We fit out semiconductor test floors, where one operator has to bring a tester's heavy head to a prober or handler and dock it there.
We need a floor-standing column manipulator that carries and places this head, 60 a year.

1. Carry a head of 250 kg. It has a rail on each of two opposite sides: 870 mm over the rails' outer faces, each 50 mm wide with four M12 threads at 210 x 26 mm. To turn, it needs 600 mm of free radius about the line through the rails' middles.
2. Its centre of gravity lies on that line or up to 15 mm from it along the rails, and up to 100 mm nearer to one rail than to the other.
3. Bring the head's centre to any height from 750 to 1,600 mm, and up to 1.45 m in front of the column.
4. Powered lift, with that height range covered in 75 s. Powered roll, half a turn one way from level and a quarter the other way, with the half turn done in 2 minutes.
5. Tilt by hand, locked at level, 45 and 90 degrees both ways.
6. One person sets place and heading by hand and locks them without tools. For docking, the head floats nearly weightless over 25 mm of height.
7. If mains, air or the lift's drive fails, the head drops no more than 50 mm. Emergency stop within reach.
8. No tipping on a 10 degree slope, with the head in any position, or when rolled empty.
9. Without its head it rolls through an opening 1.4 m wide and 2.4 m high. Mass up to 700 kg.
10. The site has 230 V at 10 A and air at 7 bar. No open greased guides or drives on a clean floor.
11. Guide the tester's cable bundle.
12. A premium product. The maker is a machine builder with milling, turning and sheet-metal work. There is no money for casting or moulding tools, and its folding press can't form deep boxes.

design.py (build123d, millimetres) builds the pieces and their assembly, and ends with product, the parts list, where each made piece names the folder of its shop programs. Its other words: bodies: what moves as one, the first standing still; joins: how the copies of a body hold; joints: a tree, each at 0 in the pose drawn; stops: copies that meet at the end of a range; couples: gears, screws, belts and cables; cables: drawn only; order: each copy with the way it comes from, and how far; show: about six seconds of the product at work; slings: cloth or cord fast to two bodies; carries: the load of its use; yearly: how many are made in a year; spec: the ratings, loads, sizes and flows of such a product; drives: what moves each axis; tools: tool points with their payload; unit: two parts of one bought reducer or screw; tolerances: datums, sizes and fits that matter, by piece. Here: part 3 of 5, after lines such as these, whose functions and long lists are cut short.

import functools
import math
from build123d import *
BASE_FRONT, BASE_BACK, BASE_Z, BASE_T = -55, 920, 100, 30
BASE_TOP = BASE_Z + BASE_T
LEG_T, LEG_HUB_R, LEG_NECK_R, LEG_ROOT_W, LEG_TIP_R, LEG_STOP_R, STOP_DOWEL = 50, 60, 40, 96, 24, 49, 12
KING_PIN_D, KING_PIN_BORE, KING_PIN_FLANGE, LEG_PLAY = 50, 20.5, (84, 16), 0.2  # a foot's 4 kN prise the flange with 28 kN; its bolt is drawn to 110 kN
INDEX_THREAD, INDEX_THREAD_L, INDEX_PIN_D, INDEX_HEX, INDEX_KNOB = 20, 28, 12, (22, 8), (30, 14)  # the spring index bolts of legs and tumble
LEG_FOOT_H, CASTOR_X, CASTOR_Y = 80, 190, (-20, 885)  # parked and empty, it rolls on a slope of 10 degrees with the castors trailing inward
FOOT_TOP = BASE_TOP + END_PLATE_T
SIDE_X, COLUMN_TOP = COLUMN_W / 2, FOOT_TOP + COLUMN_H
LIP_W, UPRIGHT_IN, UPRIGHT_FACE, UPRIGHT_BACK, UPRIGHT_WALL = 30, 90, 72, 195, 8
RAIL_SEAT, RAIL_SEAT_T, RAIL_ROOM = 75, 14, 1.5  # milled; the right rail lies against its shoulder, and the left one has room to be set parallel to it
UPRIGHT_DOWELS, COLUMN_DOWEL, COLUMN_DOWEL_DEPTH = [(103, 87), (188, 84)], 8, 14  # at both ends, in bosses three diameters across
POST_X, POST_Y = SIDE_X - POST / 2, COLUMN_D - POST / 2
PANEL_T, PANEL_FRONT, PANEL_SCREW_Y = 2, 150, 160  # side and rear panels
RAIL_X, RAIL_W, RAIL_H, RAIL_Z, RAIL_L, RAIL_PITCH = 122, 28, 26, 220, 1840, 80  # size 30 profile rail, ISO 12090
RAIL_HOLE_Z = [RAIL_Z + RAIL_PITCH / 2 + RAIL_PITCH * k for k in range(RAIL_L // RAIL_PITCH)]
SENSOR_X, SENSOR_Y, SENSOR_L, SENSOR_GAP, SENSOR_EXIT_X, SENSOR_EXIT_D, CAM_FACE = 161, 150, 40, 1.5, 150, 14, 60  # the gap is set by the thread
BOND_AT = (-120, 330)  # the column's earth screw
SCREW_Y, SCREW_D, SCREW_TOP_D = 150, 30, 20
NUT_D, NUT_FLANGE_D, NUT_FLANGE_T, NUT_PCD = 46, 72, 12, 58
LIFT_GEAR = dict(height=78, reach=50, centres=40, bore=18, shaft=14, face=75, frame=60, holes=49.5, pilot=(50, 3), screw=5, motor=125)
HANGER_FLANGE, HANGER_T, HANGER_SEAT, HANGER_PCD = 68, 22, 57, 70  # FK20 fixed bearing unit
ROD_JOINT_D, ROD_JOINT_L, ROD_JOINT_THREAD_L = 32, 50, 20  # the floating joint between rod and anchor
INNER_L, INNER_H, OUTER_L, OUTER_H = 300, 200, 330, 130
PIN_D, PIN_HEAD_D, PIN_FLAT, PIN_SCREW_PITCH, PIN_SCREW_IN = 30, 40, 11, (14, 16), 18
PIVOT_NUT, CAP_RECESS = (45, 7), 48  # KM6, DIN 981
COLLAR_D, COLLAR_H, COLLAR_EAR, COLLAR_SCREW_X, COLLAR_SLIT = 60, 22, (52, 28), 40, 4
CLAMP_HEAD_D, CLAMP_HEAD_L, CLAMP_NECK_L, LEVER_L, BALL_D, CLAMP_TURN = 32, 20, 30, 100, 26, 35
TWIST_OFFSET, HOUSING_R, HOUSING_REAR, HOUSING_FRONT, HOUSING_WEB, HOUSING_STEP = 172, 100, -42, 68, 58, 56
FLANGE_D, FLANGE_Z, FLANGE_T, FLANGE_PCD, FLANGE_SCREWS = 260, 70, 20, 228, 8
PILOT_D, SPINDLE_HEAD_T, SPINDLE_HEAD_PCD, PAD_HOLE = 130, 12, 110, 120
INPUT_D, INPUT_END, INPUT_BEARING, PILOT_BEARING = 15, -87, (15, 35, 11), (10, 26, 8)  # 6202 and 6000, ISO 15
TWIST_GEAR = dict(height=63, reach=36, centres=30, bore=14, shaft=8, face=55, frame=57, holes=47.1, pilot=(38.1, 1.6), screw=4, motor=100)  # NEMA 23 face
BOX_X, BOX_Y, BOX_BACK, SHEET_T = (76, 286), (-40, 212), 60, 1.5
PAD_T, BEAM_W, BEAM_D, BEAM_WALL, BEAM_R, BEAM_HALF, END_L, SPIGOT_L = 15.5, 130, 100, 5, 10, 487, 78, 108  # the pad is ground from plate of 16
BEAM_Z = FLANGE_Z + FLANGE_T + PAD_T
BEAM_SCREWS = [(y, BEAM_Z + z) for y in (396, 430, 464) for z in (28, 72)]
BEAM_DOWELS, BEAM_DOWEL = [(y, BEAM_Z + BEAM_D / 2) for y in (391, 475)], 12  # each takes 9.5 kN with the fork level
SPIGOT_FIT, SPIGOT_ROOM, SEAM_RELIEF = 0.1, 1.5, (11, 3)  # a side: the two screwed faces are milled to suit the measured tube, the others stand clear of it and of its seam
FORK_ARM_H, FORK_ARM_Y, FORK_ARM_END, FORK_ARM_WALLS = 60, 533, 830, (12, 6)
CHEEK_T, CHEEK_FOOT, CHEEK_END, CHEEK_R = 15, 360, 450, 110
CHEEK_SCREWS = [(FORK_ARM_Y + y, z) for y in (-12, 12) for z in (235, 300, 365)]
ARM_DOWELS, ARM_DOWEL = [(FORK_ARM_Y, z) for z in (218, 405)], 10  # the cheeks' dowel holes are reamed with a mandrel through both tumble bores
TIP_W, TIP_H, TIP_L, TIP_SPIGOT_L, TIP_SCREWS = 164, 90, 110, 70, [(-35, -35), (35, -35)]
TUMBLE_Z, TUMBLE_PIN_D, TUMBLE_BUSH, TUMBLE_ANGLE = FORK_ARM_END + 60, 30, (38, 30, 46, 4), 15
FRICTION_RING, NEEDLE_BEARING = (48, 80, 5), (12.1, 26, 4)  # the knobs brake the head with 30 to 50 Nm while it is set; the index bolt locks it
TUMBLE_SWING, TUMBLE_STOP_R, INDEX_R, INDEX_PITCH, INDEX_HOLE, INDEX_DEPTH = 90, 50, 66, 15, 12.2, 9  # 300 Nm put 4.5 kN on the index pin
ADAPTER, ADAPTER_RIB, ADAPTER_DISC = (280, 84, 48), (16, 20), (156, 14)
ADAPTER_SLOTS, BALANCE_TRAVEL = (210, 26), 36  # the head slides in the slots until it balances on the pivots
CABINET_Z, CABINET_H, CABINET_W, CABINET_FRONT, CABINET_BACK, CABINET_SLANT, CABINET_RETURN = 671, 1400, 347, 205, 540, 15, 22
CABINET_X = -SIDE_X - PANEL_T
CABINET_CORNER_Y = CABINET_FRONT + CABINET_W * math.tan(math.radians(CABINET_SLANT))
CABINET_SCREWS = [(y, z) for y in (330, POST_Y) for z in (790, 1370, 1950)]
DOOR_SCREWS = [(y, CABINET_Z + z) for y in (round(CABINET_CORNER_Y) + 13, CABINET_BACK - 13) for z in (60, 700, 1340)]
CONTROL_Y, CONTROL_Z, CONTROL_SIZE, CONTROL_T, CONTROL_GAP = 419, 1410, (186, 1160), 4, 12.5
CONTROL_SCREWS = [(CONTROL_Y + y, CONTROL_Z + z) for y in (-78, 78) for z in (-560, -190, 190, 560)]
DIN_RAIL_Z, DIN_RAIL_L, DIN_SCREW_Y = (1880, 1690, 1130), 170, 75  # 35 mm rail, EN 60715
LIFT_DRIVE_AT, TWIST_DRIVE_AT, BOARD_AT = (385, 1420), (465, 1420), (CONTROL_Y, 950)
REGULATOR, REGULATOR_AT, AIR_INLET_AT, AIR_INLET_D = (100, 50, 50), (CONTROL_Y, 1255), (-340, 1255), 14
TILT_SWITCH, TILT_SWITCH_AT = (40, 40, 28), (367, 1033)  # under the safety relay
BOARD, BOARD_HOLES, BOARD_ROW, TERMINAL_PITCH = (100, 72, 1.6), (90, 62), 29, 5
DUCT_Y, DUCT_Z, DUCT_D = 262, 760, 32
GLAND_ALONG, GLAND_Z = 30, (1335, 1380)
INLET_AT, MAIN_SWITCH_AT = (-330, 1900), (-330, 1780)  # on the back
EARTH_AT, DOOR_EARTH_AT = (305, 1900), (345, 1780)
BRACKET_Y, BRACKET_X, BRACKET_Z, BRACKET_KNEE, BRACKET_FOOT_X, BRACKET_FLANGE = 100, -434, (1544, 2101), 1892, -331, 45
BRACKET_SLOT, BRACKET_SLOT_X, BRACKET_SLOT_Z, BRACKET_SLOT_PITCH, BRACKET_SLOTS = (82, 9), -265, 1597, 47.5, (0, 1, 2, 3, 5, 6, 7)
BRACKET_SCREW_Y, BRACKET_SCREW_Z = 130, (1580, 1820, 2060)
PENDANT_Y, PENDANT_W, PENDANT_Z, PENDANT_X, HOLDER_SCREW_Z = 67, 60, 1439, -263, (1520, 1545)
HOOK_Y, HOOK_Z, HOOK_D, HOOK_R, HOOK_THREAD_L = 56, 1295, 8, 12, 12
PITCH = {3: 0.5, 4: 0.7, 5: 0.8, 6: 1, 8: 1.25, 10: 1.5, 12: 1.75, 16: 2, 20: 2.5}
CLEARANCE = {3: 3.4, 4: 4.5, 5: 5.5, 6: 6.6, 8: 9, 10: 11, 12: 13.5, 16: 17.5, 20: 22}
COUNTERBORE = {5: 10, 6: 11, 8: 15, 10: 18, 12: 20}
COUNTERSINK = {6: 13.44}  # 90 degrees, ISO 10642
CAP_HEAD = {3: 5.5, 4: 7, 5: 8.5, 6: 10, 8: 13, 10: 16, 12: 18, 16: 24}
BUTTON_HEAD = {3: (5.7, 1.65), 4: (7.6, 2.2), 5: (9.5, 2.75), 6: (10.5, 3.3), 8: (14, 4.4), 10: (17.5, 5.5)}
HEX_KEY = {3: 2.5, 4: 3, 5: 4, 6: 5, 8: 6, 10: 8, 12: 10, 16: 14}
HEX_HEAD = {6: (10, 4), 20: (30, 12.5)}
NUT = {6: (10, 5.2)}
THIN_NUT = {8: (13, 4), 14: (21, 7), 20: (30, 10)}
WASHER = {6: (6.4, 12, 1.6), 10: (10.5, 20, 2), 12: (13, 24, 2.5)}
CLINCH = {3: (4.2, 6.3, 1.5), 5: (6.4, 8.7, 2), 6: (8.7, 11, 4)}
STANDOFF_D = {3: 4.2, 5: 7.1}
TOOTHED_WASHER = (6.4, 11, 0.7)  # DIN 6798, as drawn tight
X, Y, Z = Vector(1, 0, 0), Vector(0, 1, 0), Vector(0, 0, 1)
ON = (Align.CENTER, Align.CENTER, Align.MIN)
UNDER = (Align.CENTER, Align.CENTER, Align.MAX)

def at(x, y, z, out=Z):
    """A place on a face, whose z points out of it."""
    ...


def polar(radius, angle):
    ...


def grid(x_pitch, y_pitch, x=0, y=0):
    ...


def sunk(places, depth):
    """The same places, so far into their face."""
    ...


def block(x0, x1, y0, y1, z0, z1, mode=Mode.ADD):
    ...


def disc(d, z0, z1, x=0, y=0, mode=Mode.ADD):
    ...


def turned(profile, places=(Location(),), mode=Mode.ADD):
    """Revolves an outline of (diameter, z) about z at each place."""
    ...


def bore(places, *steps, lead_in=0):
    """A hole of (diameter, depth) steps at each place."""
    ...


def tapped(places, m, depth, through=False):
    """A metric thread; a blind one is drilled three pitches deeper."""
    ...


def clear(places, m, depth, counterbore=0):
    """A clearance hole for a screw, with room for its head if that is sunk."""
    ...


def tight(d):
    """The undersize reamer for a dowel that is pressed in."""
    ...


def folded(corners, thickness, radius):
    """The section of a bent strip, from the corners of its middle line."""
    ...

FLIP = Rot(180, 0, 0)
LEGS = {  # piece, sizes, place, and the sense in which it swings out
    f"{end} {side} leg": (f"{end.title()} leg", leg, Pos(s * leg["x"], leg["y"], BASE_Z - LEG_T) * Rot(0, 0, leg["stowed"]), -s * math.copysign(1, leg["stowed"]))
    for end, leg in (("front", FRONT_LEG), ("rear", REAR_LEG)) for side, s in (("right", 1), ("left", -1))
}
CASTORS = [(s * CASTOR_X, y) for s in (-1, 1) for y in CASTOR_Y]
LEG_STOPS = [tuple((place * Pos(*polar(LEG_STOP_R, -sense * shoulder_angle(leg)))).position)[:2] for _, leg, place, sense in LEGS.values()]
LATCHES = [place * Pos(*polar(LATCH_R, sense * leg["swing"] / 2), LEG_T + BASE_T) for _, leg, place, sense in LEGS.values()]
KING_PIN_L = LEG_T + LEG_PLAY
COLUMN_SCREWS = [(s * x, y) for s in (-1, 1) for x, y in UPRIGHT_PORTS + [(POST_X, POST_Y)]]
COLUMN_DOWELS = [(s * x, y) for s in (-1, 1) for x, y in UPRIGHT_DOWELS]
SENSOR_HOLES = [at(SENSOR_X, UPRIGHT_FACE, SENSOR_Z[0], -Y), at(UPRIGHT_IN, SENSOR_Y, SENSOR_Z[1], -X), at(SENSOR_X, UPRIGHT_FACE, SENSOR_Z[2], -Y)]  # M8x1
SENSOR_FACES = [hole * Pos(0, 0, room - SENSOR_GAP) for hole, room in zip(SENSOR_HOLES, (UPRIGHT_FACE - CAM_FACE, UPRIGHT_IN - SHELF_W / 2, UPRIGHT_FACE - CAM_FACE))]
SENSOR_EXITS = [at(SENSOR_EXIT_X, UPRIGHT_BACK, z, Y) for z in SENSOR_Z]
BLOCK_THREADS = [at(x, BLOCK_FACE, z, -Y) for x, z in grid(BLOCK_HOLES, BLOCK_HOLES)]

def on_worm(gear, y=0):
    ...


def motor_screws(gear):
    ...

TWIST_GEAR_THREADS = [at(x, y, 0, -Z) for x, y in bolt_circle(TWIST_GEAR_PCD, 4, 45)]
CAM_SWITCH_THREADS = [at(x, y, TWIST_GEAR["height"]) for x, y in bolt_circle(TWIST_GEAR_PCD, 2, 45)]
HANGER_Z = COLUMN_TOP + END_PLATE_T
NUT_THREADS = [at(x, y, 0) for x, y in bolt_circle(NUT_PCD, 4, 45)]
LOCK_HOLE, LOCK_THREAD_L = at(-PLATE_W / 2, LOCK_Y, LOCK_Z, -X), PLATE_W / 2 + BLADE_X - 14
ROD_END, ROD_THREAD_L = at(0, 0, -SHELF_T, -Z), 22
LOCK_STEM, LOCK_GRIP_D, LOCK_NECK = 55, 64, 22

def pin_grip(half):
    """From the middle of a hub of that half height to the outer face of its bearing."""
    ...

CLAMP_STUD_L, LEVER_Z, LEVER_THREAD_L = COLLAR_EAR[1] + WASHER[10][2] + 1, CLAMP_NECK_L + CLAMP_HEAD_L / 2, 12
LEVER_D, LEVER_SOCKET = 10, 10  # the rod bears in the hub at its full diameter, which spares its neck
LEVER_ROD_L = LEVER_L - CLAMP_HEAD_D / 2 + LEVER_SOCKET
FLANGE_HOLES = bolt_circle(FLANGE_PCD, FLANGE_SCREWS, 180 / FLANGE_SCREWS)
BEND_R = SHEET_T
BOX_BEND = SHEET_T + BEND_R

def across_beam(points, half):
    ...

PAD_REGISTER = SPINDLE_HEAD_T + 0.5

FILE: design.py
def make_beam_pad():
    """Its face, register and threads are machined after it is welded to the beam."""
    with BuildPart() as pad:
        disc(FLANGE_D, 0, PAD_T)
        bore([at(0, 0, 0, -Z)], (PILOT_D, PAD_REGISTER), (PAD_HOLE, PAD_T), lead_in=0.5)
        tapped([at(x, y, PAD_T) for x, y in FLANGE_HOLES], 12, PAD_T, through=True)
    return pad.part


def make_beam_end():
    """A black block whose spigot fills the tube where the cheeks are screwed on."""
    half_w, half_d, (seam_r, seam_depth) = BEAM_W / 2 - BEAM_WALL - SPIGOT_FIT, BEAM_D / 2 - BEAM_WALL - SPIGOT_ROOM, SEAM_RELIEF
    with BuildPart() as end:
        with BuildSketch(Plane.XZ.offset(-BEAM_HALF)):
            with Locations((0, BEAM_Z + BEAM_D / 2)):
                RectangleRounded(BEAM_W, BEAM_D, BEAM_R)
        extrude(amount=-END_L)
        chamfer(end.faces().sort_by(Axis.Y)[-1].edges(), 3)
        with BuildSketch(Plane.XZ.offset(-BEAM_HALF)):
            with Locations((0, BEAM_Z + BEAM_D / 2)):
                RectangleRounded(2 * half_w, 2 * half_d, BEAM_R)
                with GridLocations(0, 2 * (half_d + seam_r - seam_depth), 1, 2):
                    Circle(seam_r, mode=Mode.SUBTRACT)
        extrude(amount=SPIGOT_L)
        chamfer(end.faces().sort_by(Axis.Y)[0].edges(), 1)
        with BuildSketch(Plane.XZ.offset(SPIGOT_L - BEAM_HALF)):
            with Locations((0, BEAM_Z + BEAM_D / 2)):
                RectangleRounded(BEAM_W - 56, BEAM_D - 30, 16)
        extrude(amount=-104, mode=Mode.SUBTRACT)
        tapped(across_beam(BEAM_SCREWS, half_w), 10, 28, through=True)
        bore(across_beam(BEAM_DOWELS, half_w), (BEAM_DOWEL, 28))
    return end.part


def make_cheek():
    """Drawn in the plane of y and z."""
    front, back, top, under = BEAM_Z + 4, BEAM_Z + BEAM_D - 4, FORK_ARM_Y + FORK_ARM_H / 2, FORK_ARM_Y - FORK_ARM_H / 2
    with BuildPart() as cheek:
        with BuildSketch():
            Polygon((CHEEK_FOOT, front), (top, front), (top, CHEEK_END), (under, CHEEK_END), (under, back), (CHEEK_FOOT, back), align=None)
            fillet([v for v in vertices() if (v.X, v.Y) == (under, back)], CHEEK_R)
            fillet([v for v in vertices() if v.X in (CHEEK_FOOT, top) or v.Y == CHEEK_END], 6)
        extrude(amount=CHEEK_T)
        clear([at(y, z, CHEEK_T) for y, z in BEAM_SCREWS], 10, CHEEK_T)
        clear([at(y, z, CHEEK_T) for y, z in CHEEK_SCREWS], 8, CHEEK_T)
        bore([at(y, z, CHEEK_T) for y, z in BEAM_DOWELS], (tight(BEAM_DOWEL), CHEEK_T))
        bore([at(y, z, CHEEK_T) for y, z in ARM_DOWELS], (tight(ARM_DOWEL), CHEEK_T))
    return cheek.part


TIP_PLACES = [at(x, FORK_ARM_Y + s * FORK_ARM_H / 2, FORK_ARM_END + z, s * Y) for s in (-1, 1) for x, z in TIP_SCREWS]
ARM_VOID = (BEAM_W - 2 * FORK_ARM_WALLS[0], FORK_ARM_H - 2 * FORK_ARM_WALLS[1])


def fork_arm_section():
    with BuildSketch() as section:
        with Locations((0, FORK_ARM_Y)):
            RectangleRounded(BEAM_W, FORK_ARM_H, 2)
            RectangleRounded(*ARM_VOID, 3, mode=Mode.SUBTRACT)
    return section.sketch


def make_fork_arm():
    with BuildPart() as arm:
        extrude(Pos(0, 0, BEAM_Z + BEAM_D) * fork_arm_section(), amount=FORK_ARM_END - BEAM_Z - BEAM_D, dir=Z)
        tapped(across_beam(CHEEK_SCREWS, BEAM_W / 2), 8, FORK_ARM_WALLS[0], through=True)
        bore(across_beam(ARM_DOWELS, BEAM_W / 2), (ARM_DOWEL, FORK_ARM_WALLS[0]))
        clear(TIP_PLACES, 10, FORK_ARM_WALLS[1])
    return arm.part


INDEX_SEAT, TUMBLE_STOP_SEAT = at(INDEX_R, FORK_ARM_Y + TIP_H / 2, TUMBLE_Z, Y), at(-TUMBLE_STOP_R, FORK_ARM_Y - TIP_H / 2, TUMBLE_Z, -Y)
INDEX_REACH, TUMBLE_STOP_L = TIP_H + FRICTION_RING[2] + INDEX_DEPTH, 40
TUMBLE_STOP_DEPTH = TUMBLE_STOP_L - FRICTION_RING[2] - INDEX_DEPTH


def make_tip_block():
    """The head ties both adapters together, so one index bolt serves; it fits either arm."""
    with BuildPart() as tip:
        with BuildSketch(Plane.XZ.offset(-FORK_ARM_Y)):
            with Locations((0, FORK_ARM_END + TIP_L / 2)):
                Rectangle(TIP_W, TIP_L)
            chamfer(vertices().group_by(Axis.Y)[-1], 35)
        extrude(amount=TIP_H / 2, both=True)
        with BuildSketch(Plane.XY.offset(FORK_ARM_END)):
            with Locations((0, FORK_ARM_Y)):
                RectangleRounded(ARM_VOID[0] - 2 * SPIGOT_ROOM, ARM_VOID[1] - 2 * SPIGOT_FIT, 4)
        extrude(amount=-TIP_SPIGOT_L)
        chamfer(tip.faces().sort_by(Axis.Z)[0].edges(), 1)
        bore([at(0, FORK_ARM_Y + TIP_H / 2, TUMBLE_Z, Y)], (TUMBLE_BUSH[0], TIP_H), lead_in=0.5)
        tapped(sunk(TIP_PLACES[2:], FORK_ARM_WALLS[1] + SPIGOT_FIT), 10, ARM_VOID[1] - 2 * SPIGOT_FIT, through=True)
        bore([INDEX_SEAT], (INDEX_PIN_D, TIP_H))
        tapped([INDEX_SEAT], INDEX_THREAD, INDEX_THREAD_L + 4)
        bore([TUMBLE_STOP_SEAT], (tight(STOP_DOWEL), TUMBLE_STOP_DEPTH + 2))
    return tip.part


TUMBLE = Location(Plane((0, FORK_ARM_Y - TIP_H / 2 - FRICTION_RING[2], TUMBLE_Z), x_dir=Z, z_dir=Y))  # on the adapter's back, z outward
TUMBLE_GRIP, TUMBLE_HEAD, THRUST_WASHER = FRICTION_RING[2] + TIP_H + TUMBLE_BUSH[3], (44, 10), (12.5, TUMBLE_BUSH[2], 3)


def make_tumble_pin():
    """Pressed through the adapter; the knob on its M12 end draws the adapter against the friction ring."""
    d, low, top = TUMBLE_PIN_D, TUMBLE_HEAD[1] - ADAPTER[2], TUMBLE_GRIP - 1
    with BuildPart() as pin:
        turned([(0, low - TUMBLE_HEAD[1] + 0.5), (TUMBLE_HEAD[0], low - TUMBLE_HEAD[1] + 0.5), (TUMBLE_HEAD[0], low), (d + 2.06, low), (d + 2.06, -2), (d - 0.05, -1), (d - 0.05, top - 1), (d - 2.05, top),
                (9.2, top), (9.2, top + 4), (12, top + 4), (12, top + 22.6), (9.2, top + 24), (0, top + 24)])
    return pin.part


def make_head_adapter():
    """A channel that takes the rail on the test head's side. Its disc has the index holes, and opposite them the groove for the stop dowel."""
    (length, width, thick), (rib_w, rib_h), (disc_d, disc_t) = ADAPTER, ADAPTER_RIB, ADAPTER_DISC
    groove = STOP_DOWEL + 0.6
    swing = TUMBLE_SWING - math.degrees((groove - STOP_DOWEL) / 2 / TUMBLE_STOP_R)
    with BuildPart() as adapter:
        Box(length, width, thick + rib_h, align=UNDER)
        disc(disc_d, -disc_t, 0)
        fillet([edge for edge in adapter.edges().filter_by(Axis.Z) if abs(edge.length - disc_t) < 0.01 and abs(abs(edge.center().Y) - width / 2) < 0.01], 8.5)
        block(-length, length, rib_w - width / 2, width / 2 - rib_w, -thick - rib_h, -thick, Mode.SUBTRACT)
        bore([at(0, 0, -thick, -Z)], (TUMBLE_HEAD[0] + 1, TUMBLE_HEAD[1]), (TUMBLE_PIN_D + 2, thick))
        for slot_w, depth in ((COUNTERBORE[12], 14), (CLEARANCE[12], thick)):
            with BuildSketch(), GridLocations(*ADAPTER_SLOTS, 2, 2):
                SlotCenterToCenter(BALANCE_TRAVEL, slot_w)
            extrude(amount=-depth, mode=Mode.SUBTRACT)
        bore([at(*polar(INDEX_R, 90 + a), 0) for a in range(-TUMBLE_SWING, TUMBLE_SWING + 1, INDEX_PITCH)], (INDEX_HOLE, INDEX_DEPTH + 1))
        with BuildSketch():
            with BuildLine():
                way = CenterArc((0, 0), TUMBLE_STOP_R, -90 - swing, 2 * swing)
            SlotArc(way, groove)
        extrude(amount=-INDEX_DEPTH - 1, mode=Mode.SUBTRACT)
    return adapter.part


# ================================================================ Enclosure and controls

CABINET_LEFT = CABINET_X - CABINET_W
CABINET_TOP = CABINET_Z + CABINET_H
CONTROL_X = CABINET_X - SHEET_T - CONTROL_GAP - CONTROL_T
FRONT_OUT = Vector(*polar(1, -90 - CABINET_SLANT))
GLANDS = [at(CABINET_X - GLAND_ALONG, CABINET_FRONT + GLAND_ALONG * math.tan(math.radians(CABINET_SLANT)), z, FRONT_OUT) for z in GLAND_Z]
INLET_CUTOUT, INLET_SCREW_PITCH, MAIN_SWITCH_D = (28, 48), 40, 22.3


def cabinet_line(inset):
    """The corners of the enclosure's wall, so far inside its outer face: front return, front, column side, back, rear return."""
    lift, slope = inset / math.cos(math.radians(CABINET_SLANT)), math.tan(math.radians(CABINET_SLANT))
    left, right, back = CABINET_LEFT + inset, CABINET_X - inset, CABINET_BACK - inset
    return [(left, CABINET_CORNER_Y + CABINET_RETURN), (left, CABINET_CORNER_Y + lift - inset * slope), (right, CABINET_FRONT + lift + inset * slope), (right, back), (left, back), (left, CABINET_BACK - CABINET_RETURN)]


def on_cabinet_side(points):
    return [at(CABINET_X - SHEET_T, y, z, -X) for y, z in points]


def make_enclosure():
    t = SHEET_T
    with BuildPart() as wall:
        extrude(Pos(0, 0, CABINET_Z + t) * folded([*cabinet_line(t / 2)[:3], (CABINET_X - t / 2, CABINET_BACK - t)], t, BEND_R), amount=CABINET_H - 2 * t, dir=Z)
        clear(on_cabinet_side(CABINET_SCREWS), 6, t)
        bore(on_cabinet_side(CONTROL_SCREWS), (STANDOFF_D[5], t))
        bore(on_cabinet_side([(DUCT_Y, DUCT_Z)]), (DUCT_D, t))
        bore(on_cabinet_side([EARTH_AT]), (6, t))
        bore([at(CABINET_LEFT, y, z, -X) for y, z in DOOR_SCREWS[:3]], (CLINCH[5][0], t))
        bore(GLANDS, (16.2, t))
    return wall.part


def make_enclosure_back():
    """Welded on along the rear corner: in one piece, the box would be too deep for the brake."""
    t = SHEET_T
    with BuildPart() as wall:
        extrude(Pos(0, 0, CABINET_Z + t) * folded([(CABINET_X, CABINET_BACK - t / 2), *cabinet_line(t / 2)[4:]], t, BEND_R), amount=CABINET_H - 2 * t, dir=Z)
        bore([at(CABINET_LEFT, y, z, -X) for y, z in DOOR_SCREWS[3:]], (CLINCH[5][0], t))
        bore([at(MAIN_SWITCH_AT[0], CABINET_BACK, MAIN_SWITCH_AT[1], Y)], (MAIN_SWITCH_D, t))
        bore([at(AIR_INLET_AT[0], CABINET_BACK, AIR_INLET_AT[1], Y)], (AIR_INLET_D + 0.3, t))
        bore([at(INLET_AT[0] + s * INLET_SCREW_PITCH / 2, CABINET_BACK, INLET_AT[1], Y) for s in (-1, 1)], (CLINCH[3][0], t))
        with Locations((INLET_AT[0], CABINET_BACK, INLET_AT[1])):
            Box(INLET_CUTOUT[0], 4 * t, INLET_CUTOUT[1], mode=Mode.SUBTRACT)
    return wall.part


def make_enclosure_lid():
    with BuildPart() as lid:
        with BuildSketch():
            Polygon(*cabinet_line(0)[1:5], align=None)
            fillet(vertices(), BOX_BEND)
        extrude(amount=SHEET_T)
    return lid.part


def make_enclosure_door():
    """Drawn in the plane of y and z."""
    middle = (CABINET_CORNER_Y + CABINET_BACK) / 2
    with BuildPart() as door:
        with BuildSketch():
            with Locations((middle, CABINET_Z + CABINET_H / 2)):
                RectangleRounded(CABINET_BACK - CABINET_CORNER_Y - 4, CABINET_H, 4)
            with Locations(*DOOR_SCREWS):
                Circle(CLEARANCE[5] / 2, mode=Mode.SUBTRACT)
            with Locations(DOOR_EARTH_AT):
                Circle(3, mode=Mode.SUBTRACT)
            with Locations((middle, CABINET_Z + 130), (middle, CABINET_TOP - 130)), GridLocations(80, 14, 2, 7):  # vents
                SlotOverall(64, 5, mode=Mode.SUBTRACT)
        extrude(amount=SHEET_T)
    return door.part


DRIVES = {"lift": (45, 170, 160), "twist": (34, 118, 76)}  # wide, tall, deep
DRIVE_SCREWS = [(y, z + s * (DRIVES[name][1] / 2 + 7)) for name, (y, z) in (("lift", LIFT_DRIVE_AT), ("twist", TWIST_DRIVE_AT)) for s in (-1, 1)]
DIN_SCREWS = [(CONTROL_Y + s * DIN_SCREW_Y, z) for z in DIN_RAIL_Z for s in (-1, 1)]
REGULATOR_SCREWS = [(REGULATOR_AT[0], REGULATOR_AT[1] + s * (REGULATOR[1] / 2 + 7)) for s in (-1, 1)]
TILT_SCREWS = [(TILT_SWITCH_AT[0], TILT_SWITCH_AT[1] + s * (TILT_SWITCH[1] / 2 + 7)) for s in (-1, 1)]
BOARD_SCREWS = grid(*BOARD_HOLES, *BOARD_AT)

def make_control_plate():
    """Drawn in the plane of y and z."""
    with BuildPart() as plate:
        with BuildSketch():
            with Locations((CONTROL_Y, CONTROL_Z)):
                RectangleRounded(*CONTROL_SIZE, 5)
        extrude(amount=CONTROL_T)
        clear([at(y, z, CONTROL_T) for y, z in CONTROL_SCREWS], 5, CONTROL_T)
        tapped([at(y, z, CONTROL_T) for y, z in DIN_SCREWS + DRIVE_SCREWS + REGULATOR_SCREWS + TILT_SCREWS], 4, CONTROL_T, through=True)
        bore([at(y, z, CONTROL_T) for y, z in BOARD_SCREWS], (STANDOFF_D[3], CONTROL_T))
    return plate.part


def on_control_plate(y, z):
    """x along a rail, y up, z out of the plate."""
    return Location(Plane(origin=(CONTROL_X, y, z), x_dir=-Y, z_dir=-X))


def din_section():
    half = [(13.5, 0), (13.5, 6.5), (17.5, 6.5), (17.5, 7.5), (12.5, 7.5), (12.5, 1)]
    with BuildSketch(Plane.YZ) as section:
        Polygon(*half, *[(-y, z) for y, z in reversed(half)], align=None)
    return section.sketch


def make_din_rail():
    with BuildPart() as rail:
        extrude(din_section(), amount=DIN_RAIL_L / 2, both=True)
        clear([at(s * DIN_SCREW_Y, 0, 1) for s in (-1, 1)], 4, 1)
    return rail.part


def make_din_unit(width, height, depth):
    """A housing with two rows of terminals and two sprung hooks that snap over the rail."""
    with BuildPart() as unit:
        block(-width / 2, width / 2, -height / 2, height / 2, 4, depth - 16)
        block(-width / 2, width / 2, 14 - height / 2, height / 2 - 14, depth - 16, depth)
        block(-width, width, -17, 17, 0, 7.5, Mode.SUBTRACT)
        block(-width, width, -17.5, 17.5, 6.5, 7.5, Mode.SUBTRACT)
        for s in (-1, 1):
            block(-width, width, s * 16, s * 17.5, 6.5, 26, Mode.SUBTRACT)
            block(-width, width, s * 18.7, s * 20.5, 0, 26, Mode.SUBTRACT)
        count = int(width // 7.5)
        bore([at(7.5 * (k - (count - 1) / 2), s * (height / 2 - 7), depth - 16) for k in range(count) for s in (-1, 1)], (4.4, 3))
    return unit.part


def make_motor_drive(name):
    width, height, depth = DRIVES[name]
    with BuildPart() as drive:
        Box(width, height, depth, align=ON)
        Box(width, height + 28, 3, align=ON)
        for k in range(3):  # heat sink
            block(width / 2 - 4 * k - 2, width / 2 - 4 * k - 4, -height / 2, height / 2, 0.45 * depth, depth, Mode.SUBTRACT)
        for s in (-1, 1):  # plugs
            block(2 - width / 2, 14 - width / 2, s * 8, s * (height / 2 - 12), depth, depth + 12)
        clear([at(0, s * (height / 2 + 7), 3) for s in (-1, 1)], 4, 3)
    return drive.part


REGULATOR_PORTS = [at(x, 0, REGULATOR[2] + 14) for x in (-38, -18, 32)]  # air in, air out, plug


def make_balance_regulator():
    """It holds the pressure that the pendant's trim keys have set, and vents what the sinking piston pushes back."""
    width, height, depth = REGULATOR
    with BuildPart() as regulator:
        Box(width, height, depth, align=ON)
        Box(40, height + 28, 3, align=ON)
        turned([(0, -14), (13, -14), (13, -2), (11, 0), (0, 0)], REGULATOR_PORTS)
        clear([at(0, s * (height / 2 + 7), 3) for s in (-1, 1)], 4, 3)
    return regulator.part


TILT_PLUG_L = 10


def make_tilt_switch():
    """Its two contacts open when the column leans further than the arm's clamps can hold."""
    width, height, depth = TILT_SWITCH
    with BuildPart() as switch:
        Box(width, height, depth, align=ON)
        Box(width, height + 28, 3, align=ON)
        disc(12, depth, depth + TILT_PLUG_L)
        clear([at(0, s * (height / 2 + 7), 3) for s in (-1, 1)], 4, 3)
    return switch.part


AIR_INLET_L = 22


def make_air_inlet():
    with BuildPart() as inlet:
        turned([(0, -AIR_INLET_L), (AIR_INLET_D, -AIR_INLET_L), (AIR_INLET_D, 0), (12, 6), (12, 18), (0, 18)])
        with BuildSketch():
            RegularPolygon(8.5, 6, major_radius=False)
        extrude(amount=6)
        disc(6, -AIR_INLET_L, 18, mode=Mode.SUBTRACT)
    return inlet.part


def make_interface_board():
    with BuildPart() as board:
        with BuildSketch():
            Rectangle(*BOARD[:2])
            with GridLocations(*BOARD_HOLES, 2, 2):
                Circle(1.6, mode=Mode.SUBTRACT)
        extrude(amount=BOARD[2])
    return board.part


def make_mains_inlet():
    """IEC 60320 C14, with fuses and filter."""
    with BuildPart() as inlet:
        Box(INLET_SCREW_PITCH + 10, INLET_CUTOUT[1] + 4, 3, align=ON)
        Box(INLET_CUTOUT[0] - 0.6, INLET_CUTOUT[1] - 0.6, 55, align=UNDER)
        block(-12, 12, -20, -3, -14, 3, Mode.SUBTRACT)
        clear([at(s * INLET_SCREW_PITCH / 2, 0, 3) for s in (-1, 1)], 3, 3)
    return inlet.part


def make_main_switch():
    with BuildPart() as switch:
        Box(48, 48, 5, align=ON)
        disc(32, 5, 12)
        block(-5, 5, -20, 20, 12, 28)
        disc(22, -58, 0)
    return switch.part


def make_nut(thread, across, height):
    with BuildPart() as nut:
        with BuildSketch():
            RegularPolygon(across / 2, 6, major_radius=False)
            Circle(thread / 2, mode=Mode.SUBTRACT)
        extrude(amount=height)
    return nut.part


def make_grommet():
    with BuildPart() as grommet:
        d, t = DUCT_D, SHEET_T
        turned([(d - 6, 2), (d + 6, 2), (d + 6, 0), (d, 0), (d, -t), (d + 2, -t), (d - 2, -t - 1.8), (d - 6, -t - 1.8)])
    return grommet.part


def bracket_outline():
    """The slotted face, in the plane of x and z, up to its bend."""
    edge = -SIDE_X - 2 * PANEL_T
    with BuildSketch() as outline:
        Polygon((edge, BRACKET_Z[0]), (edge, BRACKET_Z[1]), (BRACKET_X, BRACKET_Z[1]), (BRACKET_X, BRACKET_KNEE), (BRACKET_FOOT_X, BRACKET_Z[0]), align=None)
        fillet([v for v in outline.vertices() if v.X < edge - 1], 5)
        with Locations(*[(BRACKET_SLOT_X, BRACKET_SLOT_Z + k * BRACKET_SLOT_PITCH) for k in BRACKET_SLOTS]):
            SlotOverall(*BRACKET_SLOT, mode=Mode.SUBTRACT)
    return outline.sketch


def make_slotted_bracket():
    """The tester's cable bundle is strapped to its slots."""
    t = PANEL_T
    with BuildPart() as bracket:
        extrude(Plane.XZ.offset(-BRACKET_Y).location * bracket_outline(), amount=t, dir=Y)
        flange = folded([(-SIDE_X - 2 * t - 1, BRACKET_Y + t / 2), (-SIDE_X - t / 2, BRACKET_Y + t / 2), (-SIDE_X - t / 2, BRACKET_Y + BRACKET_FLANGE)], t, t)
        extrude(Pos(0, 0, BRACKET_Z[0]) * flange, amount=BRACKET_Z[1] - BRACKET_Z[0], dir=Z)
        clear([at(-SIDE_X - t, BRACKET_SCREW_Y, z, -X) for z in BRACKET_SCREW_Z], 5, t)
    return bracket.part


HOLDER_W, HOLDER_T, HOLDER_REACH, HOLDER_Z = 30, 3, 22, (1505, 1570, 1610)


def holder_line():
    x = -SIDE_X - HOLDER_T / 2
    return [(x, HOLDER_Z[0]), (x, HOLDER_Z[1]), (x - HOLDER_REACH, HOLDER_Z[1]), (x - HOLDER_REACH, HOLDER_Z[2])]


def make_pendant_holder():
    with BuildPart() as holder:
        extrude(Plane.XZ.offset(-PENDANT_Y).location * folded(holder_line(), HOLDER_T, HOLDER_T), amount=HOLDER_W / 2, both=True)
        clear([at(-SIDE_X - HOLDER_T, PENDANT_Y, z, -X) for z in HOLDER_SCREW_Z], 5, HOLDER_T)
    return holder.part


PENDANT_TOP = PENDANT_Z + 206
PENDANT_BUTTON = at(-232, PENDANT_Y - PENDANT_W / 2, PENDANT_Z + 135, -Y)


def make_pendant():
    """A hand grip with eight keys on its left face; the pocket in its head slips over the holder."""
    tongue, z = holder_line()[-1][0], PENDANT_Z
    with BuildPart() as pendant:
        with BuildSketch(Plane.XZ.offset(-PENDANT_Y)):
            Polygon((-276, z), (-244, z), (-226, z + 18), (-228, z + 120), (-232, z + 137), (-213, z + 137), (-215, z + 170), (-236, PENDANT_TOP), (-287, PENDANT_TOP), (-272, z + 110), align=None)
            fillet(vertices(), 5)
        extrude(amount=PENDANT_W / 2, both=True)
        chamfer(pendant.faces().filter_by(Plane.XZ).edges(), 3)
        block(tongue - HOLDER_T / 2 - 0.3, tongue + HOLDER_T / 2 + 0.3, PENDANT_Y - HOLDER_W / 2 - 0.5, PENDANT_Y + HOLDER_W / 2 + 0.5, z + 125, HOLDER_Z[2], Mode.SUBTRACT)
        with Locations(*[(-274, PENDANT_Y + y, z + k) for y in (-12, 12) for k in (30, 50, 70, 90)]):
            Box(7, 17, 15)
    return pendant.part


def make_button(d, height):
    with BuildPart() as button:
        turned([(0, 0), (d - 5, 0), (d, height / 3), (d, height - 2), (d - 4, height), (0, height)])
    return button.part


# ================================================================ Standard fasteners

def socket(across, top, depth):
    extrude(Pos(0, 0, top) * Face(Wire.make_polygon([polar(across / math.sqrt(3), 60 * k) for k in range(6)])), amount=depth, dir=-Z, mode=Mode.SUBTRACT)


def shank(m, length):
    tip = min(0.6, 0.12 * m)
    return [(0, -length), (m - 2 * tip, -length), (m, tip - length), (m, 0)]


@functools.cache
def make_cap_screw(m, length):
    d = CAP_HEAD[m]
    with BuildPart() as screw:
        turned([*shank(m, length), (d, 0), (d, 0.9 * m), (d - 0.2 * m, m), (0, m)])
        socket(HEX_KEY[m], m, 0.55 * m)
    return screw.part


@functools.cache
def make_button_screw(m, length):
    d, high = BUTTON_HEAD[m]
    with BuildPart() as screw:
        turned([*shank(m, length), (d, 0), (d, 0.15 * high), (0.88 * d, 0.45 * high), (0.66 * d, 0.78 * high), (0.42 * d, high), (0, high)])
        socket(0.6 * m, high, 0.6 * high)
    return screw.part


def make_countersunk_screw(m, length):
    d = COUNTERSINK[m]
    with BuildPart() as screw:
        turned([*shank(m, length)[:-1], (m, (m - d) / 2), (d, 0), (0, 0)])
        socket(HEX_KEY[m] - 1, 0, 0.4 * m)
    return screw.part


@functools.cache
def make_set_screw(m, length):
    with BuildPart() as screw:
        turned([*shank(m, length), (0, 0)])
        socket(m / 2, 0, 0.6 * m)
    return screw.part


def make_hex_bolt(m, length):
    with BuildPart() as bolt:
        turned([*shank(m, length), (0, 0)])
        with BuildSketch():
            RegularPolygon(HEX_HEAD[m][0] / 2, 6, major_radius=False)
        extrude(amount=HEX_HEAD[m][1])
    return bolt.part


def make_washer(inside, outside, thick):
    with BuildPart() as washer:
        turned([(inside, 0), (outside, 0), (outside, thick), (inside, thick)])
    return washer.part


def make_dowel(d, length):
    with BuildPart() as dowel:
        turned([(0, 0), (0.8 * d, 0), (d, 0.1 * d), (d, length - 0.1 * d), (0.8 * d, length), (0, length)])
    return dowel.part


def make_clinch_nut(m):
    neck, body, high = CLINCH[m]
    with BuildPart() as nut:
        turned([(m, -0.9), (neck, -0.9), (neck, 0), (body, 0), (body, high), (m, high)])
    return nut.part


def make_standoff(m, length):
    with BuildPart() as standoff:
        turned([(m, 0), (STANDOFF_D[m], 0), (STANDOFF_D[m], length), (m, length)])
    return standoff.part


def make_stud(m, length):
    with BuildPart() as stud:
        turned([(0, 0), (m, 0), (m, length - 0.6), (m - 1.2, length), (0, length)])
    return stud.part


def make_gland():
    with BuildPart() as gland:
        turned([(9, -8), (16, -8), (16, 0), (15.2, 0), (15.2, 5.5), (21.2, 5.5), (21.2, 19), (15.2, 25), (9, 25)])
        with BuildSketch():
            RegularPolygon(9.5, 6, major_radius=False)
            Circle(4.5, mode=Mode.SUBTRACT)
        extrude(amount=3.5)
    return gland.part


# ================================================================ Parts list

BLUE, GREY, BLACK, SILVER, BRIGHT = "#0a55b4 paint", "#ccd1d6 paint", "#1c1d20 paint", "#c6c9cc paint", "zinc steel"
ALUMINIUM, EXTRUDED, STEEL, STRUCTURAL, SHEET, ALLOY = "aluminium 6061-T6", "aluminium 6063-T6", "mild steel S235", "structural steel S355", "steel DC01", "alloy steel 42CrMo4"


def xyz(place):
    return [round(v, 3) for v in place.position]


def out(place):
    """The way a place's z points."""
    return [round(v, 6) for v in place.z_axis.direction]


def threads(places, m, length, male=False, pitch=None):
    return [{"male": male, "d": m, "pitch": pitch or PITCH[m], "from": xyz(p), "to": xyz(p * Pos(0, 0, -length))} for p in places]


def made(name, material, finish, **more):
    return {name: {"folder": name.lower().replace(" ", "_"), "material": material, "finish": finish, **more}}


def bought(name, sold_as, material, finish, grams, **more):
    return {name: {"bought": sold_as, "material": material, "finish": finish, "grams": grams, **more}}


def unit(sold_as, *parts):
    """The fixed and moving parts of one bought unit: name, material, finish, grams, and threads if it has any."""
    return {name: facts for part in parts for name, facts in bought(part[0], sold_as, *part[1:4], **({"threads": part[4]} if len(part) > 4 else {})).items()}


def flange_threads(gear):
    return threads([on_worm(gear, gear["face"]) * p for p in motor_screws(gear)], gear["screw"], 9)


def pin_thread(half):
    return threads([at(0, 0, 1 - pin_grip(half))], PIN_D, PIVOT_NUT[1] + 2.5, True, 1.5)


INDEX_BOLT_THREAD = threads([Location()], INDEX_THREAD, INDEX_THREAD_L, True)
DIN_UNITS = {  # what it is, rail, place along it, size, grams
    "Circuit breaker": ("circuit breaker 2-pole C10 230 V", 0, -46, (36, 85, 70), 240),
    "Contactor": ("safety contactor 9 A with mirror contact, coil 24 V 4 W", 0, 0, (45, 77, 86), 480),
    "Terminals": ("rail terminal block 5 x 2.5 mm2 with earth", 0, 46, (38, 55, 48), 70),
    "Power supply": ("power supply 100-240 V to 24 V 10 A 240 W", 1, -20, (63, 125, 113), 1000),
    "Branch breaker": ("circuit breaker 1-pole C4 24 V", 1, 30, (18, 85, 70), 120),
    "Logic controller": ("compact PLC 24 V 5 W, 20 inputs, 12 outputs and one of 0-10 V", 2, -22, (90, 90, 75), 400),
    "Safety relay": ("two-channel safety relay 24 V 3 W for emergency stop and enabling button, with feedback loop", 2, 48, (45, 99, 115), 300),
}

PIECES = {
    **made("Base plate", STRUCTURAL, BLACK), **made("Front leg", STRUCTURAL, BLACK), **made("Rear leg", STRUCTURAL, BLACK), **made("King pin", "steel C45", "blackened steel"),
    **made("Foot plate", ALUMINIUM, "aluminium"), **made("Top plate", ALUMINIUM, "aluminium"),
    **made("Right upright", EXTRUDED, "aluminium"), **made("Rear post", ALUMINIUM, "aluminium"),
    **made("Left upright", EXTRUDED, "aluminium", threads=threads([at(-SIDE_X, HOOK_Y, HOOK_Z - FOOT_TOP, -X)], HOOK_D, UPRIGHT_WALL)),
    **made("Cross tie", ALUMINIUM, "aluminium"), **made("Buffer block", ALUMINIUM, "aluminium"),
    **made("Right panel", SHEET, GREY), **made("Left panel", SHEET, GREY), **made("Rear panel", SHEET, GREY),
    **made("Carriage plate", ALUMINIUM, BLUE, threads=threads([LOCK_HOLE], 8, LOCK_THREAD_L)),
    **made("Spacer", ALUMINIUM, "aluminium"), **made("Bellows bar", ALUMINIUM, "aluminium"),
    **made("Inner carriage", STEEL, BRIGHT), **made("Nut shelf", ALUMINIUM, "aluminium"), **made("Rod anchor", ALUMINIUM, "aluminium"),
    **made("Lock blade", STRUCTURAL, BRIGHT), **made("Lock anvil", ALLOY, "blackened steel"), **made("Switch cam", STEEL, BRIGHT), **made("Float catch", STRUCTURAL, BRIGHT),
    **made("Cable bracket", STEEL, BLACK), **made("Cable bar", ALUMINIUM, "aluminium"),
    **made("Pillow block", ALUMINIUM, BLUE), **made("Inner link", "aluminium 7075-T6", BLUE), **made("Outer link", "aluminium 7075-T6", BLUE),
    **made("Shoulder pin", ALLOY, "steel", threads=pin_thread(INNER_H / 2)), **made("Pivot pin", ALLOY, "steel", threads=pin_thread(OUTER_H / 2)),
    **made("Pivot spacer", "steel C45", "blackened steel"), **made("Pivot cap", ALUMINIUM, BLUE), **made("Clamp collar", ALLOY, BRIGHT, threads=threads([at(COLLAR_SCREW_X, COLLAR_EAR[1] / 2, COLLAR_H / 2, Y)], 10, 12)),
    **made("Clamp screw", ALLOY, BRIGHT, threads=threads([at(0, 0, -4)], 10, CLAMP_STUD_L - 4, True) + threads([at(LEVER_SOCKET - CLAMP_HEAD_D / 2, 0, LEVER_Z, -X)], 8, 14)),
    **made("Lever rod", ALLOY, "blackened steel", threads=threads([at(0, 0, -3), at(0, 0, LEVER_ROD_L + 3, -Z)], 8, LEVER_THREAD_L - 3, True)),
    **made("Elbow cap", ALUMINIUM, "aluminium"), **made("Elbow hook", "stainless steel 304", "stainless steel"),
    **made("Twist housing", "aluminium 7075-T6", BLUE), **made("Spindle", "steel C45", "blackened steel"), **made("Flange", STRUCTURAL, "blackened steel"), **made("Retainer", "steel C45", "blackened steel"),
    **made("Input shaft", ALLOY, "blackened steel"), **made("Drive plate", ALUMINIUM, BLUE), **made("Belt cover", "PA12", BLUE),
    **made("Motor cover", SHEET, BLUE), **made("Cover pillar", ALUMINIUM, "aluminium"),
    **made("Fork beam", STEEL, BLUE), **made("Beam pad", STEEL, BLUE), **made("Beam end", ALUMINIUM, BLACK), **made("Cheek", ALUMINIUM, "aluminium"),
    **made("Fork arm", EXTRUDED, "aluminium"), **made("Tip block", ALUMINIUM, BLACK), **made("Tumble pin", "steel C45", "blackened steel"), **made("Head adapter", ALUMINIUM, "#1c1d20 anodised aluminium"),
    **made("Enclosure", SHEET, GREY), **made("Enclosure back", SHEET, GREY), **made("Enclosure lid", SHEET, GREY), **made("Enclosure door", SHEET, GREY), **made("Control plate", "galvanised steel DX51D", BRIGHT),
    **made("Slotted bracket", SHEET, GREY), **made("Pendant holder", SHEET, BLACK), **made("Interface board", "FR4", "green plastic"),
    **made("Pendant hook", "stainless steel 304", "stainless steel", threads=threads([at(0, 0, 0, -Z)], HOOK_D, HOOK_THREAD_L, True)),

    **bought("Levelling foot", "levelling foot 100 mm, M20, 80 high", "steel", BRIGHT, 650, threads=threads([at(0, 0, LEG_FOOT_H)], 20, LEG_FOOT_H - 26, True)),
    **bought("Castor", "machine castor 75 mm, 400 kg, stem M12", "steel", BRIGHT, 700, threads=threads([at(0, 0, 0, -Z)], 12, 22, True)),
    **unit("spring index bolt M20 with rest position, pin 12", ("Latch body", "steel", BRIGHT, 60, INDEX_BOLT_THREAD), ("Latch pin", "steel", "black plastic", 60)),
    **unit("long spring index bolt M20 with rest position, pin 12", ("Index body", "steel", BRIGHT, 60, INDEX_BOLT_THREAD), ("Index pin", "steel", "black plastic", 115)),
    **bought("Rail", "profile rail size 30 x 1840", "steel", "steel", 8200),
    **bought("Guide block", "ball guide block size 30 with wipers", "steel", "steel", 880, threads=threads(BLOCK_THREADS, 8, 12)),
    **bought("Upper bellows", "pleated way cover 338 wide, 40 folds, upper", "fabric", "#141416 fabric", 700),
    **bought("Lower bellows", "pleated way cover 338 wide, 40 folds, lower", "fabric", "#141416 fabric", 700),
    **bought("Lift buffer", "rubber buffer 25 x 15, M8", "rubber", "black rubber", 20, threads=threads([Location()], 8, 10, True)),
    **bought("Swing buffer", "rubber buffer 30 x 45, M8", "rubber", "black rubber", 50, threads=threads([Location()], 8, 10, True)),
    **bought("Limit switch", "inductive sensor M8x1 24 V 0.3 W, 3 mm on all metals, normally closed", "brass", "nickel", 15, threads=threads([Location()], 8, SENSOR_L, True, 1)),
    **bought("Cable bush", "push-in cable bush 14 x 5", "rubber", "black rubber", 2),
    **unit("worm gearbox size 40, 20:1", ("Lift gearbox", "aluminium", SILVER, 1500, flange_threads(LIFT_GEAR)), ("Lift worm wheel", "bronze", "bronze", 600), ("Lift worm", "steel", "steel", 200)),
    **unit("servo motor 230 V 400 W 3000 rpm with 24 V brake and encoder", ("Lift motor", "aluminium", BLACK, 1400), ("Lift rotor", "steel", "steel", 400)),
    **unit("lead screw Tr30x6 with machined ends, bronze flange nut and safety nut", ("Lift screw", "steel", "steel", 9200, threads([at(0, 0, HANGER_Z + HANGER_T + 13)], SCREW_TOP_D, 13, True, 1)),
           ("Lift nut", "bronze", "bronze", 700, threads(NUT_THREADS, 6, NUT_FLANGE_T)), ("Safety nut", "bronze", "bronze", 450)),
    **unit("fixed bearing unit FK20, paired angular contact bearings", ("Screw bearing housing", "steel", "blackened steel", 900), ("Screw bearing", "steel", "steel", 300)),
    **bought("Screw locknut", "slotted locknut KM4 M20x1", "steel", "steel", 30, threads=threads([at(0, 0, 10)], SCREW_TOP_D, 10, pitch=1)),
    **unit("low-friction compact air cylinder ISO 21287, 100 x 40, 10 bar, with long rod, throttle elbow, silencer and two 24 V position switches", ("Float cylinder", "aluminium", "aluminium", 2200),
           ("Float piston", "steel", "steel", 750, threads([ROD_END], 12, ROD_THREAD_L)), ("Float switch", "PA6", "black plastic", 2)),
    **bought("Floating joint", "floating joint M12 for air cylinders, 5 kN, takes up 0.75 mm and 4 degrees", "steel", BRIGHT, 200,
             threads=threads([Location()], 12, ROD_JOINT_THREAD_L, True) + threads([at(0, 0, ROD_JOINT_L)], 12, ROD_JOINT_THREAD_L)),
    **unit("star knob 64 with steel stud M8 x 65 and dog point 6 x 10", ("Lock knob", "PA6", "black plastic", 45), ("Lock stud", "steel", "blackened steel", 38, threads([Location()], 8, LOCK_STEM, True))),
    **bought("Lock collar", "knurled collar M8", "PA6", "#a0203c plastic", 8, threads=threads([at(0, 0, 10)], 8, 10)),
    **bought("Cable clip", "stand-off cable clip 18", "PA6", "black plastic", 4),
    **bought("Grease cap", "screw cap M20 x 10 with hexagon recess", "PA6", "grey plastic", 6, threads=threads([Location()], 20, 10, True)),
    **unit("tapered roller bearing 32006 X", ("Pivot cup", "steel", "steel", 60), ("Pivot cone", "steel", "steel", 110)),
    **bought("Pivot seal", "lip seal 38 x 48 x 4", "rubber NBR", "black rubber", 5),
    **bought("Head seal", "lip seal 40 x 55 x 7", "rubber NBR", "black rubber", 10),
    **bought("Pivot locknut", "slotted locknut KM6 M30x1.5", "steel", "steel", 43, threads=threads([at(0, 0, PIVOT_NUT[1])], PIN_D, PIVOT_NUT[1], pitch=1.5)),
    **bought("Ball knob", "ball knob DIN 319, M8", "bakelite", "black plastic", 12, threads=threads([at(0, 0, 0, -Z)], 8, 14)),
    **bought("Elbow buffer", "polyurethane buffer strip 24 x 100 x 10, 90 Shore A, with two sunk holes", "rubber", "black rubber", 28),
    **bought("Rear wrist pad", "polyurethane buffer strip 24 x 100 x 10, 90 Shore A, with two sunk holes", "rubber", "black rubber", 28),
    **bought("Front wrist pad", "polyurethane buffer strip 24 x 100 x 20, 90 Shore A, with two sunk holes", "rubber", "black rubber", 55),
    **bought("Hook knob", "star knob 25 with stud M6 x 12", "PA6", "black plastic", 10, threads=threads([Location()], 6, 12, True)),
    **unit("tapered roller bearing 32015 X", ("Twist cup", "steel", "steel", 310), ("Twist cone", "steel", "steel", 610)),
    **bought("Preload shim", "shim ring DIN 988 75 x 95 x 1", "steel", "steel", 21),
    **bought("Twist seal", "lip seal 85 x 115 x 8", "rubber NBR", "black rubber", 45),
    **unit("strain wave reducer set size 50, 100:1", ("Circular spline", "steel", "steel", 1100), ("Flexspline", "steel", "steel", 300), ("Wave generator", "steel", "steel", 900)),
    **{name: {"bought": "BEARING " + size} for stem, size in (("Input bearing", "6202"), ("Pilot bearing", "6000")) for name in (stem + " outer", stem + " inner")},
    **bought("Key", "parallel key DIN 6885 A 5 x 5 x 14", "steel", "steel", 3),
    **bought("Large pulley", "timing pulley HTD 5M 80 teeth, bore 15", "aluminium", "aluminium", 600),
    **bought("Small pulley", "timing pulley HTD 5M 40 teeth, bore 14", "aluminium", "aluminium", 150),
    **bought("Belt", "timing belt HTD 640-5M-15", "rubber", "black rubber", 35),
    **bought("Cover sleeve", "steel spacer sleeve 4.4 x 5.4 x 3.4 for M4", "steel", BRIGHT, 0.2),
    **bought("End washer", "shaft end washer 5.3 x 20 x 1.5", "steel", BRIGHT, 3),
    **unit("self-locking worm gearbox size 30, 50:1", ("Twist gearbox", "aluminium", SILVER, 750, flange_threads(TWIST_GEAR) + threads(TWIST_GEAR_THREADS + CAM_SWITCH_THREADS, 6, 14)),
           ("Twist worm wheel", "steel", "steel", 400, threads([at(0, 0, INPUT_END - HOUSING_REAR, -Z)], 5, 14)), ("Twist worm", "steel", "steel", 100)),
    **unit("brushless motor 24 V 35 W 3000 rpm with brake and Hall sensors", ("Twist motor", "aluminium", BLACK, 650), ("Twist rotor", "steel", "steel", 200)),
    **unit("geared cam limit switch 200:1, three contacts 24 V", ("Cam switch", "PA6", "yellow plastic", 135), ("Cam switch shaft", "steel", "steel", 15)),
    **bought("Flanged gland", "cable gland for 5 to 9 mm with square flange 32 x 32 and strain relief", "PA6", "black plastic", 12),
    **bought("Tumble bush", "flanged bronze bush 30 x 38 x 30", "bronze", "bronze", 130),
    **bought("Thrust washer", "hardened washer 12.5 x 46 x 3", "steel", "blackened steel", 35),
    **bought("Needle bearing", "needle thrust cage AXK 1226 between two washers AS 1226", "steel", "steel", 10),
    **bought("Friction ring", "friction lining 48 x 80 x 5", "bakelite", "dark grey plastic", 30),
    **bought("Tumble knob", "star knob 40, M12", "PA6", "black plastic", 30, threads=threads([at(0, 0, 0, -Z)], 12, 18)),
    **bought("DIN rail", "top-hat rail 35 x 7.5 x 170", "steel", BRIGHT, 60),
    **{name: facts for name, (sold_as, *_, grams) in DIN_UNITS.items() for facts in bought(name, sold_as, "PC V0", "light grey plastic", grams).values()},
    **bought("Lift drive", "servo drive 100-240 V 400 W, 8 A peak, with safe torque off", "aluminium", "dark grey plastic", 1000),
    **bought("Twist drive", "brushless motor drive 24 V 2 A, 4 A peak, with safe torque off", "aluminium", "dark grey plastic", 280),
    **bought("Balance regulator", "electro-pneumatic pressure regulator 0 to 6 bar, 24 V 4 W, holds its pressure without power", "aluminium", "dark grey plastic", 350),
    **bought("Tilt switch", "two-channel tilt switch for two axes, 24 V 1 W, adjustable from 0.5 degrees", "aluminium", "dark grey plastic", 150),
    **bought("Air inlet", "bulkhead air plug M14x1 for hose 6, with filter and check valve", "brass", "nickel", 35, threads=threads([Location()], AIR_INLET_D, AIR_INLET_L, True, 1)),
    **bought("Mains inlet", "mains inlet C14 250 V 10 A with fuses and filter", "PA6 V0", "black plastic", 110),
    **bought("Main switch", "main switch 2-pole 250 V 16 A", "PA6 V0", "red plastic", 90, threads=threads([Location()], 22, 14, True, 1.5)),
    **bought("Switch nut", "ring nut M22x1.5", "PA6 V0", "black plastic", 3, threads=threads([at(0, 0, 6)], 22, 6, pitch=1.5)),
    **bought("Toothed washer", "toothed lock washer DIN 6798 A M6", "steel", BRIGHT, 0.4),
    **bought("Grommet", "cable grommet 32 x 26", "rubber", "black rubber", 5),
    **unit("hand pendant 24 V with eight hold-to-run keys, enabling button and two-channel emergency stop", ("Pendant", "ABS", "#25282d plastic", 420), ("Stop collar", "ABS", "yellow plastic", 8),
           ("Stop button", "ABS", "red plastic", 12), ("Enabling button", "ABS", "#1d6a9a plastic", 5)),
}


# ================================================================ Places, in the order of assembly

# Locknuts, set screws, lever rods, the king pins' bolts and all screws of float, arm, twist unit and fork go in with medium thread locker.
# Screws that clamp less than their diameter stretch too little to stay tight: they are bought with a nylon locking patch, DIN 267-28, which can be undone and used again.
PRECOATED = {"Screw": [(5, 12), (10, 20), (10, 25), (12, 20), (12, 35)], "Button screw": [(4, 6), (4, 8), (5, 10), (6, 12), (6, 20), (10, 25)], "Countersunk screw": [(6, 16)]}
PLACES, BODIES, JOINS, STEPS, FASTENERS = {}, {"frame": []}, [], [[]], {}
UP, DOWN, FRONT, BACK, LEFT, RIGHT = (at(0, 0, 0, way) for way in (Z, -Z, -Y, Y, -X, X))
HERE, SIDEWAYS, UPRIGHT = Location(), Location(Plane.YZ), Location(Plane.XZ)


def lay(name, body, *places):
    """Adds copies of a piece to a body, and gives their names."""
    known = PLACES.setdefault(name, [])
    names = [f"{name}-{len(known) + k + 1}" for k in range(len(places))]
    known += places
    BODIES.setdefault(body, []).extend(names)
    return names


def step(names, way=None, travel=60, **more):
    STEPS[-1].append({"put": names, **({"from": out(way), "travel": travel} if way else {}), **more})
    return names


def put(name, body, places, way=None, travel=60, **more):
    return step(lay(name, body, *places), way, travel, **more)


def insert(name, body, places, travel):
    """Puts each copy in along its own axis; those that come the same way share a step."""
    names, ways = lay(name, body, *places), {}
    for copy, place in zip(names, places):
        ways.setdefault(tuple(round(v, 3) + 0 for v in out(place)), (place, []))[1].append(copy)
    for place, copies in ways.values():
        step(copies, place, travel)
    return names


def standard(name, sold_as, maker, *sizes, **facts):
    PIECES[name], FASTENERS[name] = {"bought": sold_as, "finish": BRIGHT, **facts}, functools.partial(maker, *sizes)
    return name


def screws(m, length, body, places, kind="Screw"):
    norm, maker = {"Screw": ("ISO4762", make_cap_screw), "Button screw": ("ISO7380", make_button_screw), "Set screw": ("ISO4026", make_set_screw), "Bolt": ("ISO4017", make_hex_bolt),
                   "Countersunk screw": ("ISO10642", make_countersunk_screw)}[kind]
    lock = " with thread lock" if (m, length) in PRECOATED.get(kind, ()) else ""
    return insert(standard(f"{kind} M{m}x{length}", f"{norm} M{m}x{length}{lock}", maker, m, length), body, places, length + 4)


def buttons(m, length, body, places):
    return screws(m, length, body, places, "Button screw")


def nuts(m, body, places, travel=20):
    return insert(standard(f"Nut M{m}", f"ISO4032 M{m}", make_nut, m, *NUT[m]), body, places, travel)


def thin_nuts(m, body, places, travel, fine=""):
    return insert(standard(f"Thin nut M{m}{fine}", f"ISO4035 M{m}{fine}", make_nut, m, *THIN_NUT[m]), body, places, travel)


def washers(m, body, places, travel=20):
    return insert(standard(f"Washer M{m}", f"ISO7089 M{m}", make_washer, *WASHER[m]), body, places, travel)


def join(kind, names, other):
    JOINS.extend([name, other, kind] for name in names)
    return names


def dowels(d, length, body, places, into):
    name = standard(f"Dowel {d}x{length}", f"hardened dowel pin ISO 8734 {d} m6 x {length}", make_dowel, d, length, material="steel", finish="steel", grams=round(0.0062 * d * d * length))
    return join("press", insert(name, body, places, length + 10), into)


def clinch_nuts(m, places, into, body="frame"):
    return join("press", insert(standard(f"Clinch nut M{m}", f"CLINCH M{m}", make_clinch_nut, m), body, places, 5), into)


def standoffs(m, length, places, into):
    return join("press", put(standard(f"Standoff M{m}x{length}", f"STANDOFF M{m}x{length}", make_standoff, m, length), "frame", places, places[0] * FLIP, length + 2), into)


def glands(body, places, *way_out):
    """The nuts come in through the open side of the box."""
    insert(standard("Gland M16", "GLAND M16", make_gland), body, places, 15)
    PIECES["Gland M16"]["finish"] = "black plastic"
    seats = [p * Pos(0, 0, -SHEET_T) * FLIP for p in places]
    put(standard("Gland nut", "ISO4035 M16x1.5", make_nut, 16, 24, 8), body, seats, path=[[15 * v for v in out(seats[0])], *way_out])


def earth_washers(face):
    """The toothed one bites into the metal, and the lead's ring lies between the two. Gives the place above them."""
    insert("Toothed washer", "frame", [face], 16)
    washers(6, "frame", sunk([face], -TOOTHED_WASHER[2]))
    return face * Pos(0, 0, TOOTHED_WASHER[2] + WASHER[6][2])


def earth_stud(face, into):
    join("press", put(standard("Earth stud", "STUD M6x16", make_stud, 6, 16), "frame", sunk([face], SHEET_T), face * FLIP, 20), into)
    nuts(6, "frame", [earth_washers(face)])


def index_bolt(stem, fixed, moving, seat):
    """Gives the copies of its body and its pin."""
    return step(lay(f"{stem} body", fixed, seat) + lay(f"{stem} pin", moving, seat), seat, INDEX_REACH + 10)


def begin_group():
    STEPS.append([])


def end_group(name, way=None, travel=60, **more):
    steps = STEPS.pop()
    STEPS[-1].append({"group": name, "steps": steps})
    step(["@" + name], way, travel, **more)


def on(frame, places):
    return [frame * place for place in places]


# ---- Base
put("Base plate", "frame", [Pos(0, 0, BASE_Z)])
put("Castor", "frame", [Pos(x, y, BASE_Z) for x, y in CASTORS], DOWN, 30)
LEG_DOWELS = dowels(STOP_DOWEL, 50, "frame", [at(x, y, BASE_TOP, -Z) for x, y in LEG_STOPS], "Base plate-1")
LEG_COPIES, LATCH_COPIES = [], []
for (body, (piece, leg, place, _)), latch in zip(LEGS.items(), LATCHES):
    LEG_COPIES += put(piece, body, [place], DOWN, 40)
    put("King pin", "frame", [place * Pos(0, 0, LEG_T)], DOWN, KING_PIN_L + 5)
    screws(20, 90, "frame", [place * Pos(0, 0, -LEG_PLAY - KING_PIN_FLANGE[1]) * FLIP], "Bolt")
    LATCH_COPIES.append(index_bolt("Latch", "frame", f"{body}'s latch", latch))
    begin_group()
    put("Levelling foot", body, [place * Pos(leg["length"], 0, LEG_T - BASE_Z)])
    thin_nuts(20, body, [place * Pos(leg["length"], 0, -THIN_NUT[20][1])], 50)
    end_group(f"{body}'s foot", DOWN, 40)

# ---- Column
begin_group()
put("Foot plate", "frame", [Pos(0, 0, BASE_TOP)])
dowels(COLUMN_DOWEL, 30, "frame", [Pos(x, y, FOOT_TOP + COLUMN_DOWEL_DEPTH - 30) for x, y in COLUMN_DOWELS], "Foot plate-1")
put("Right upright", "frame", [Pos(0, 0, FOOT_TOP)], UP)
put("Left upright", "frame", [Pos(0, 0, FOOT_TOP)], UP)
put("Rear post", "frame", [Pos(s * POST_X, POST_Y, FOOT_TOP) for s in (-1, 1)], UP)
screws(12, 35, "frame", sunk([at(x, y, BASE_TOP, -Z) for x, y in COLUMN_SCREWS], 12.5))
put("Rail", "frame", [Pos(s * RAIL_X, 0, RAIL_Z) for s in (-1, 1)], FRONT, 90)
screws(8, 25, "frame", [at(s * RAIL_X, RAIL_SEAT - RAIL_H + 12, z, -Y) for s in (-1, 1) for z in RAIL_HOLE_Z])
insert("Limit switch", "frame", SENSOR_FACES, SENSOR_L + 5)
thin_nuts(8, "frame", SENSOR_HOLES, 20, "x1")
join("press", insert("Cable bush", "frame", SENSOR_EXITS, 15), "Right upright-1")
BOND = at(*BOND_AT, FOOT_TOP)
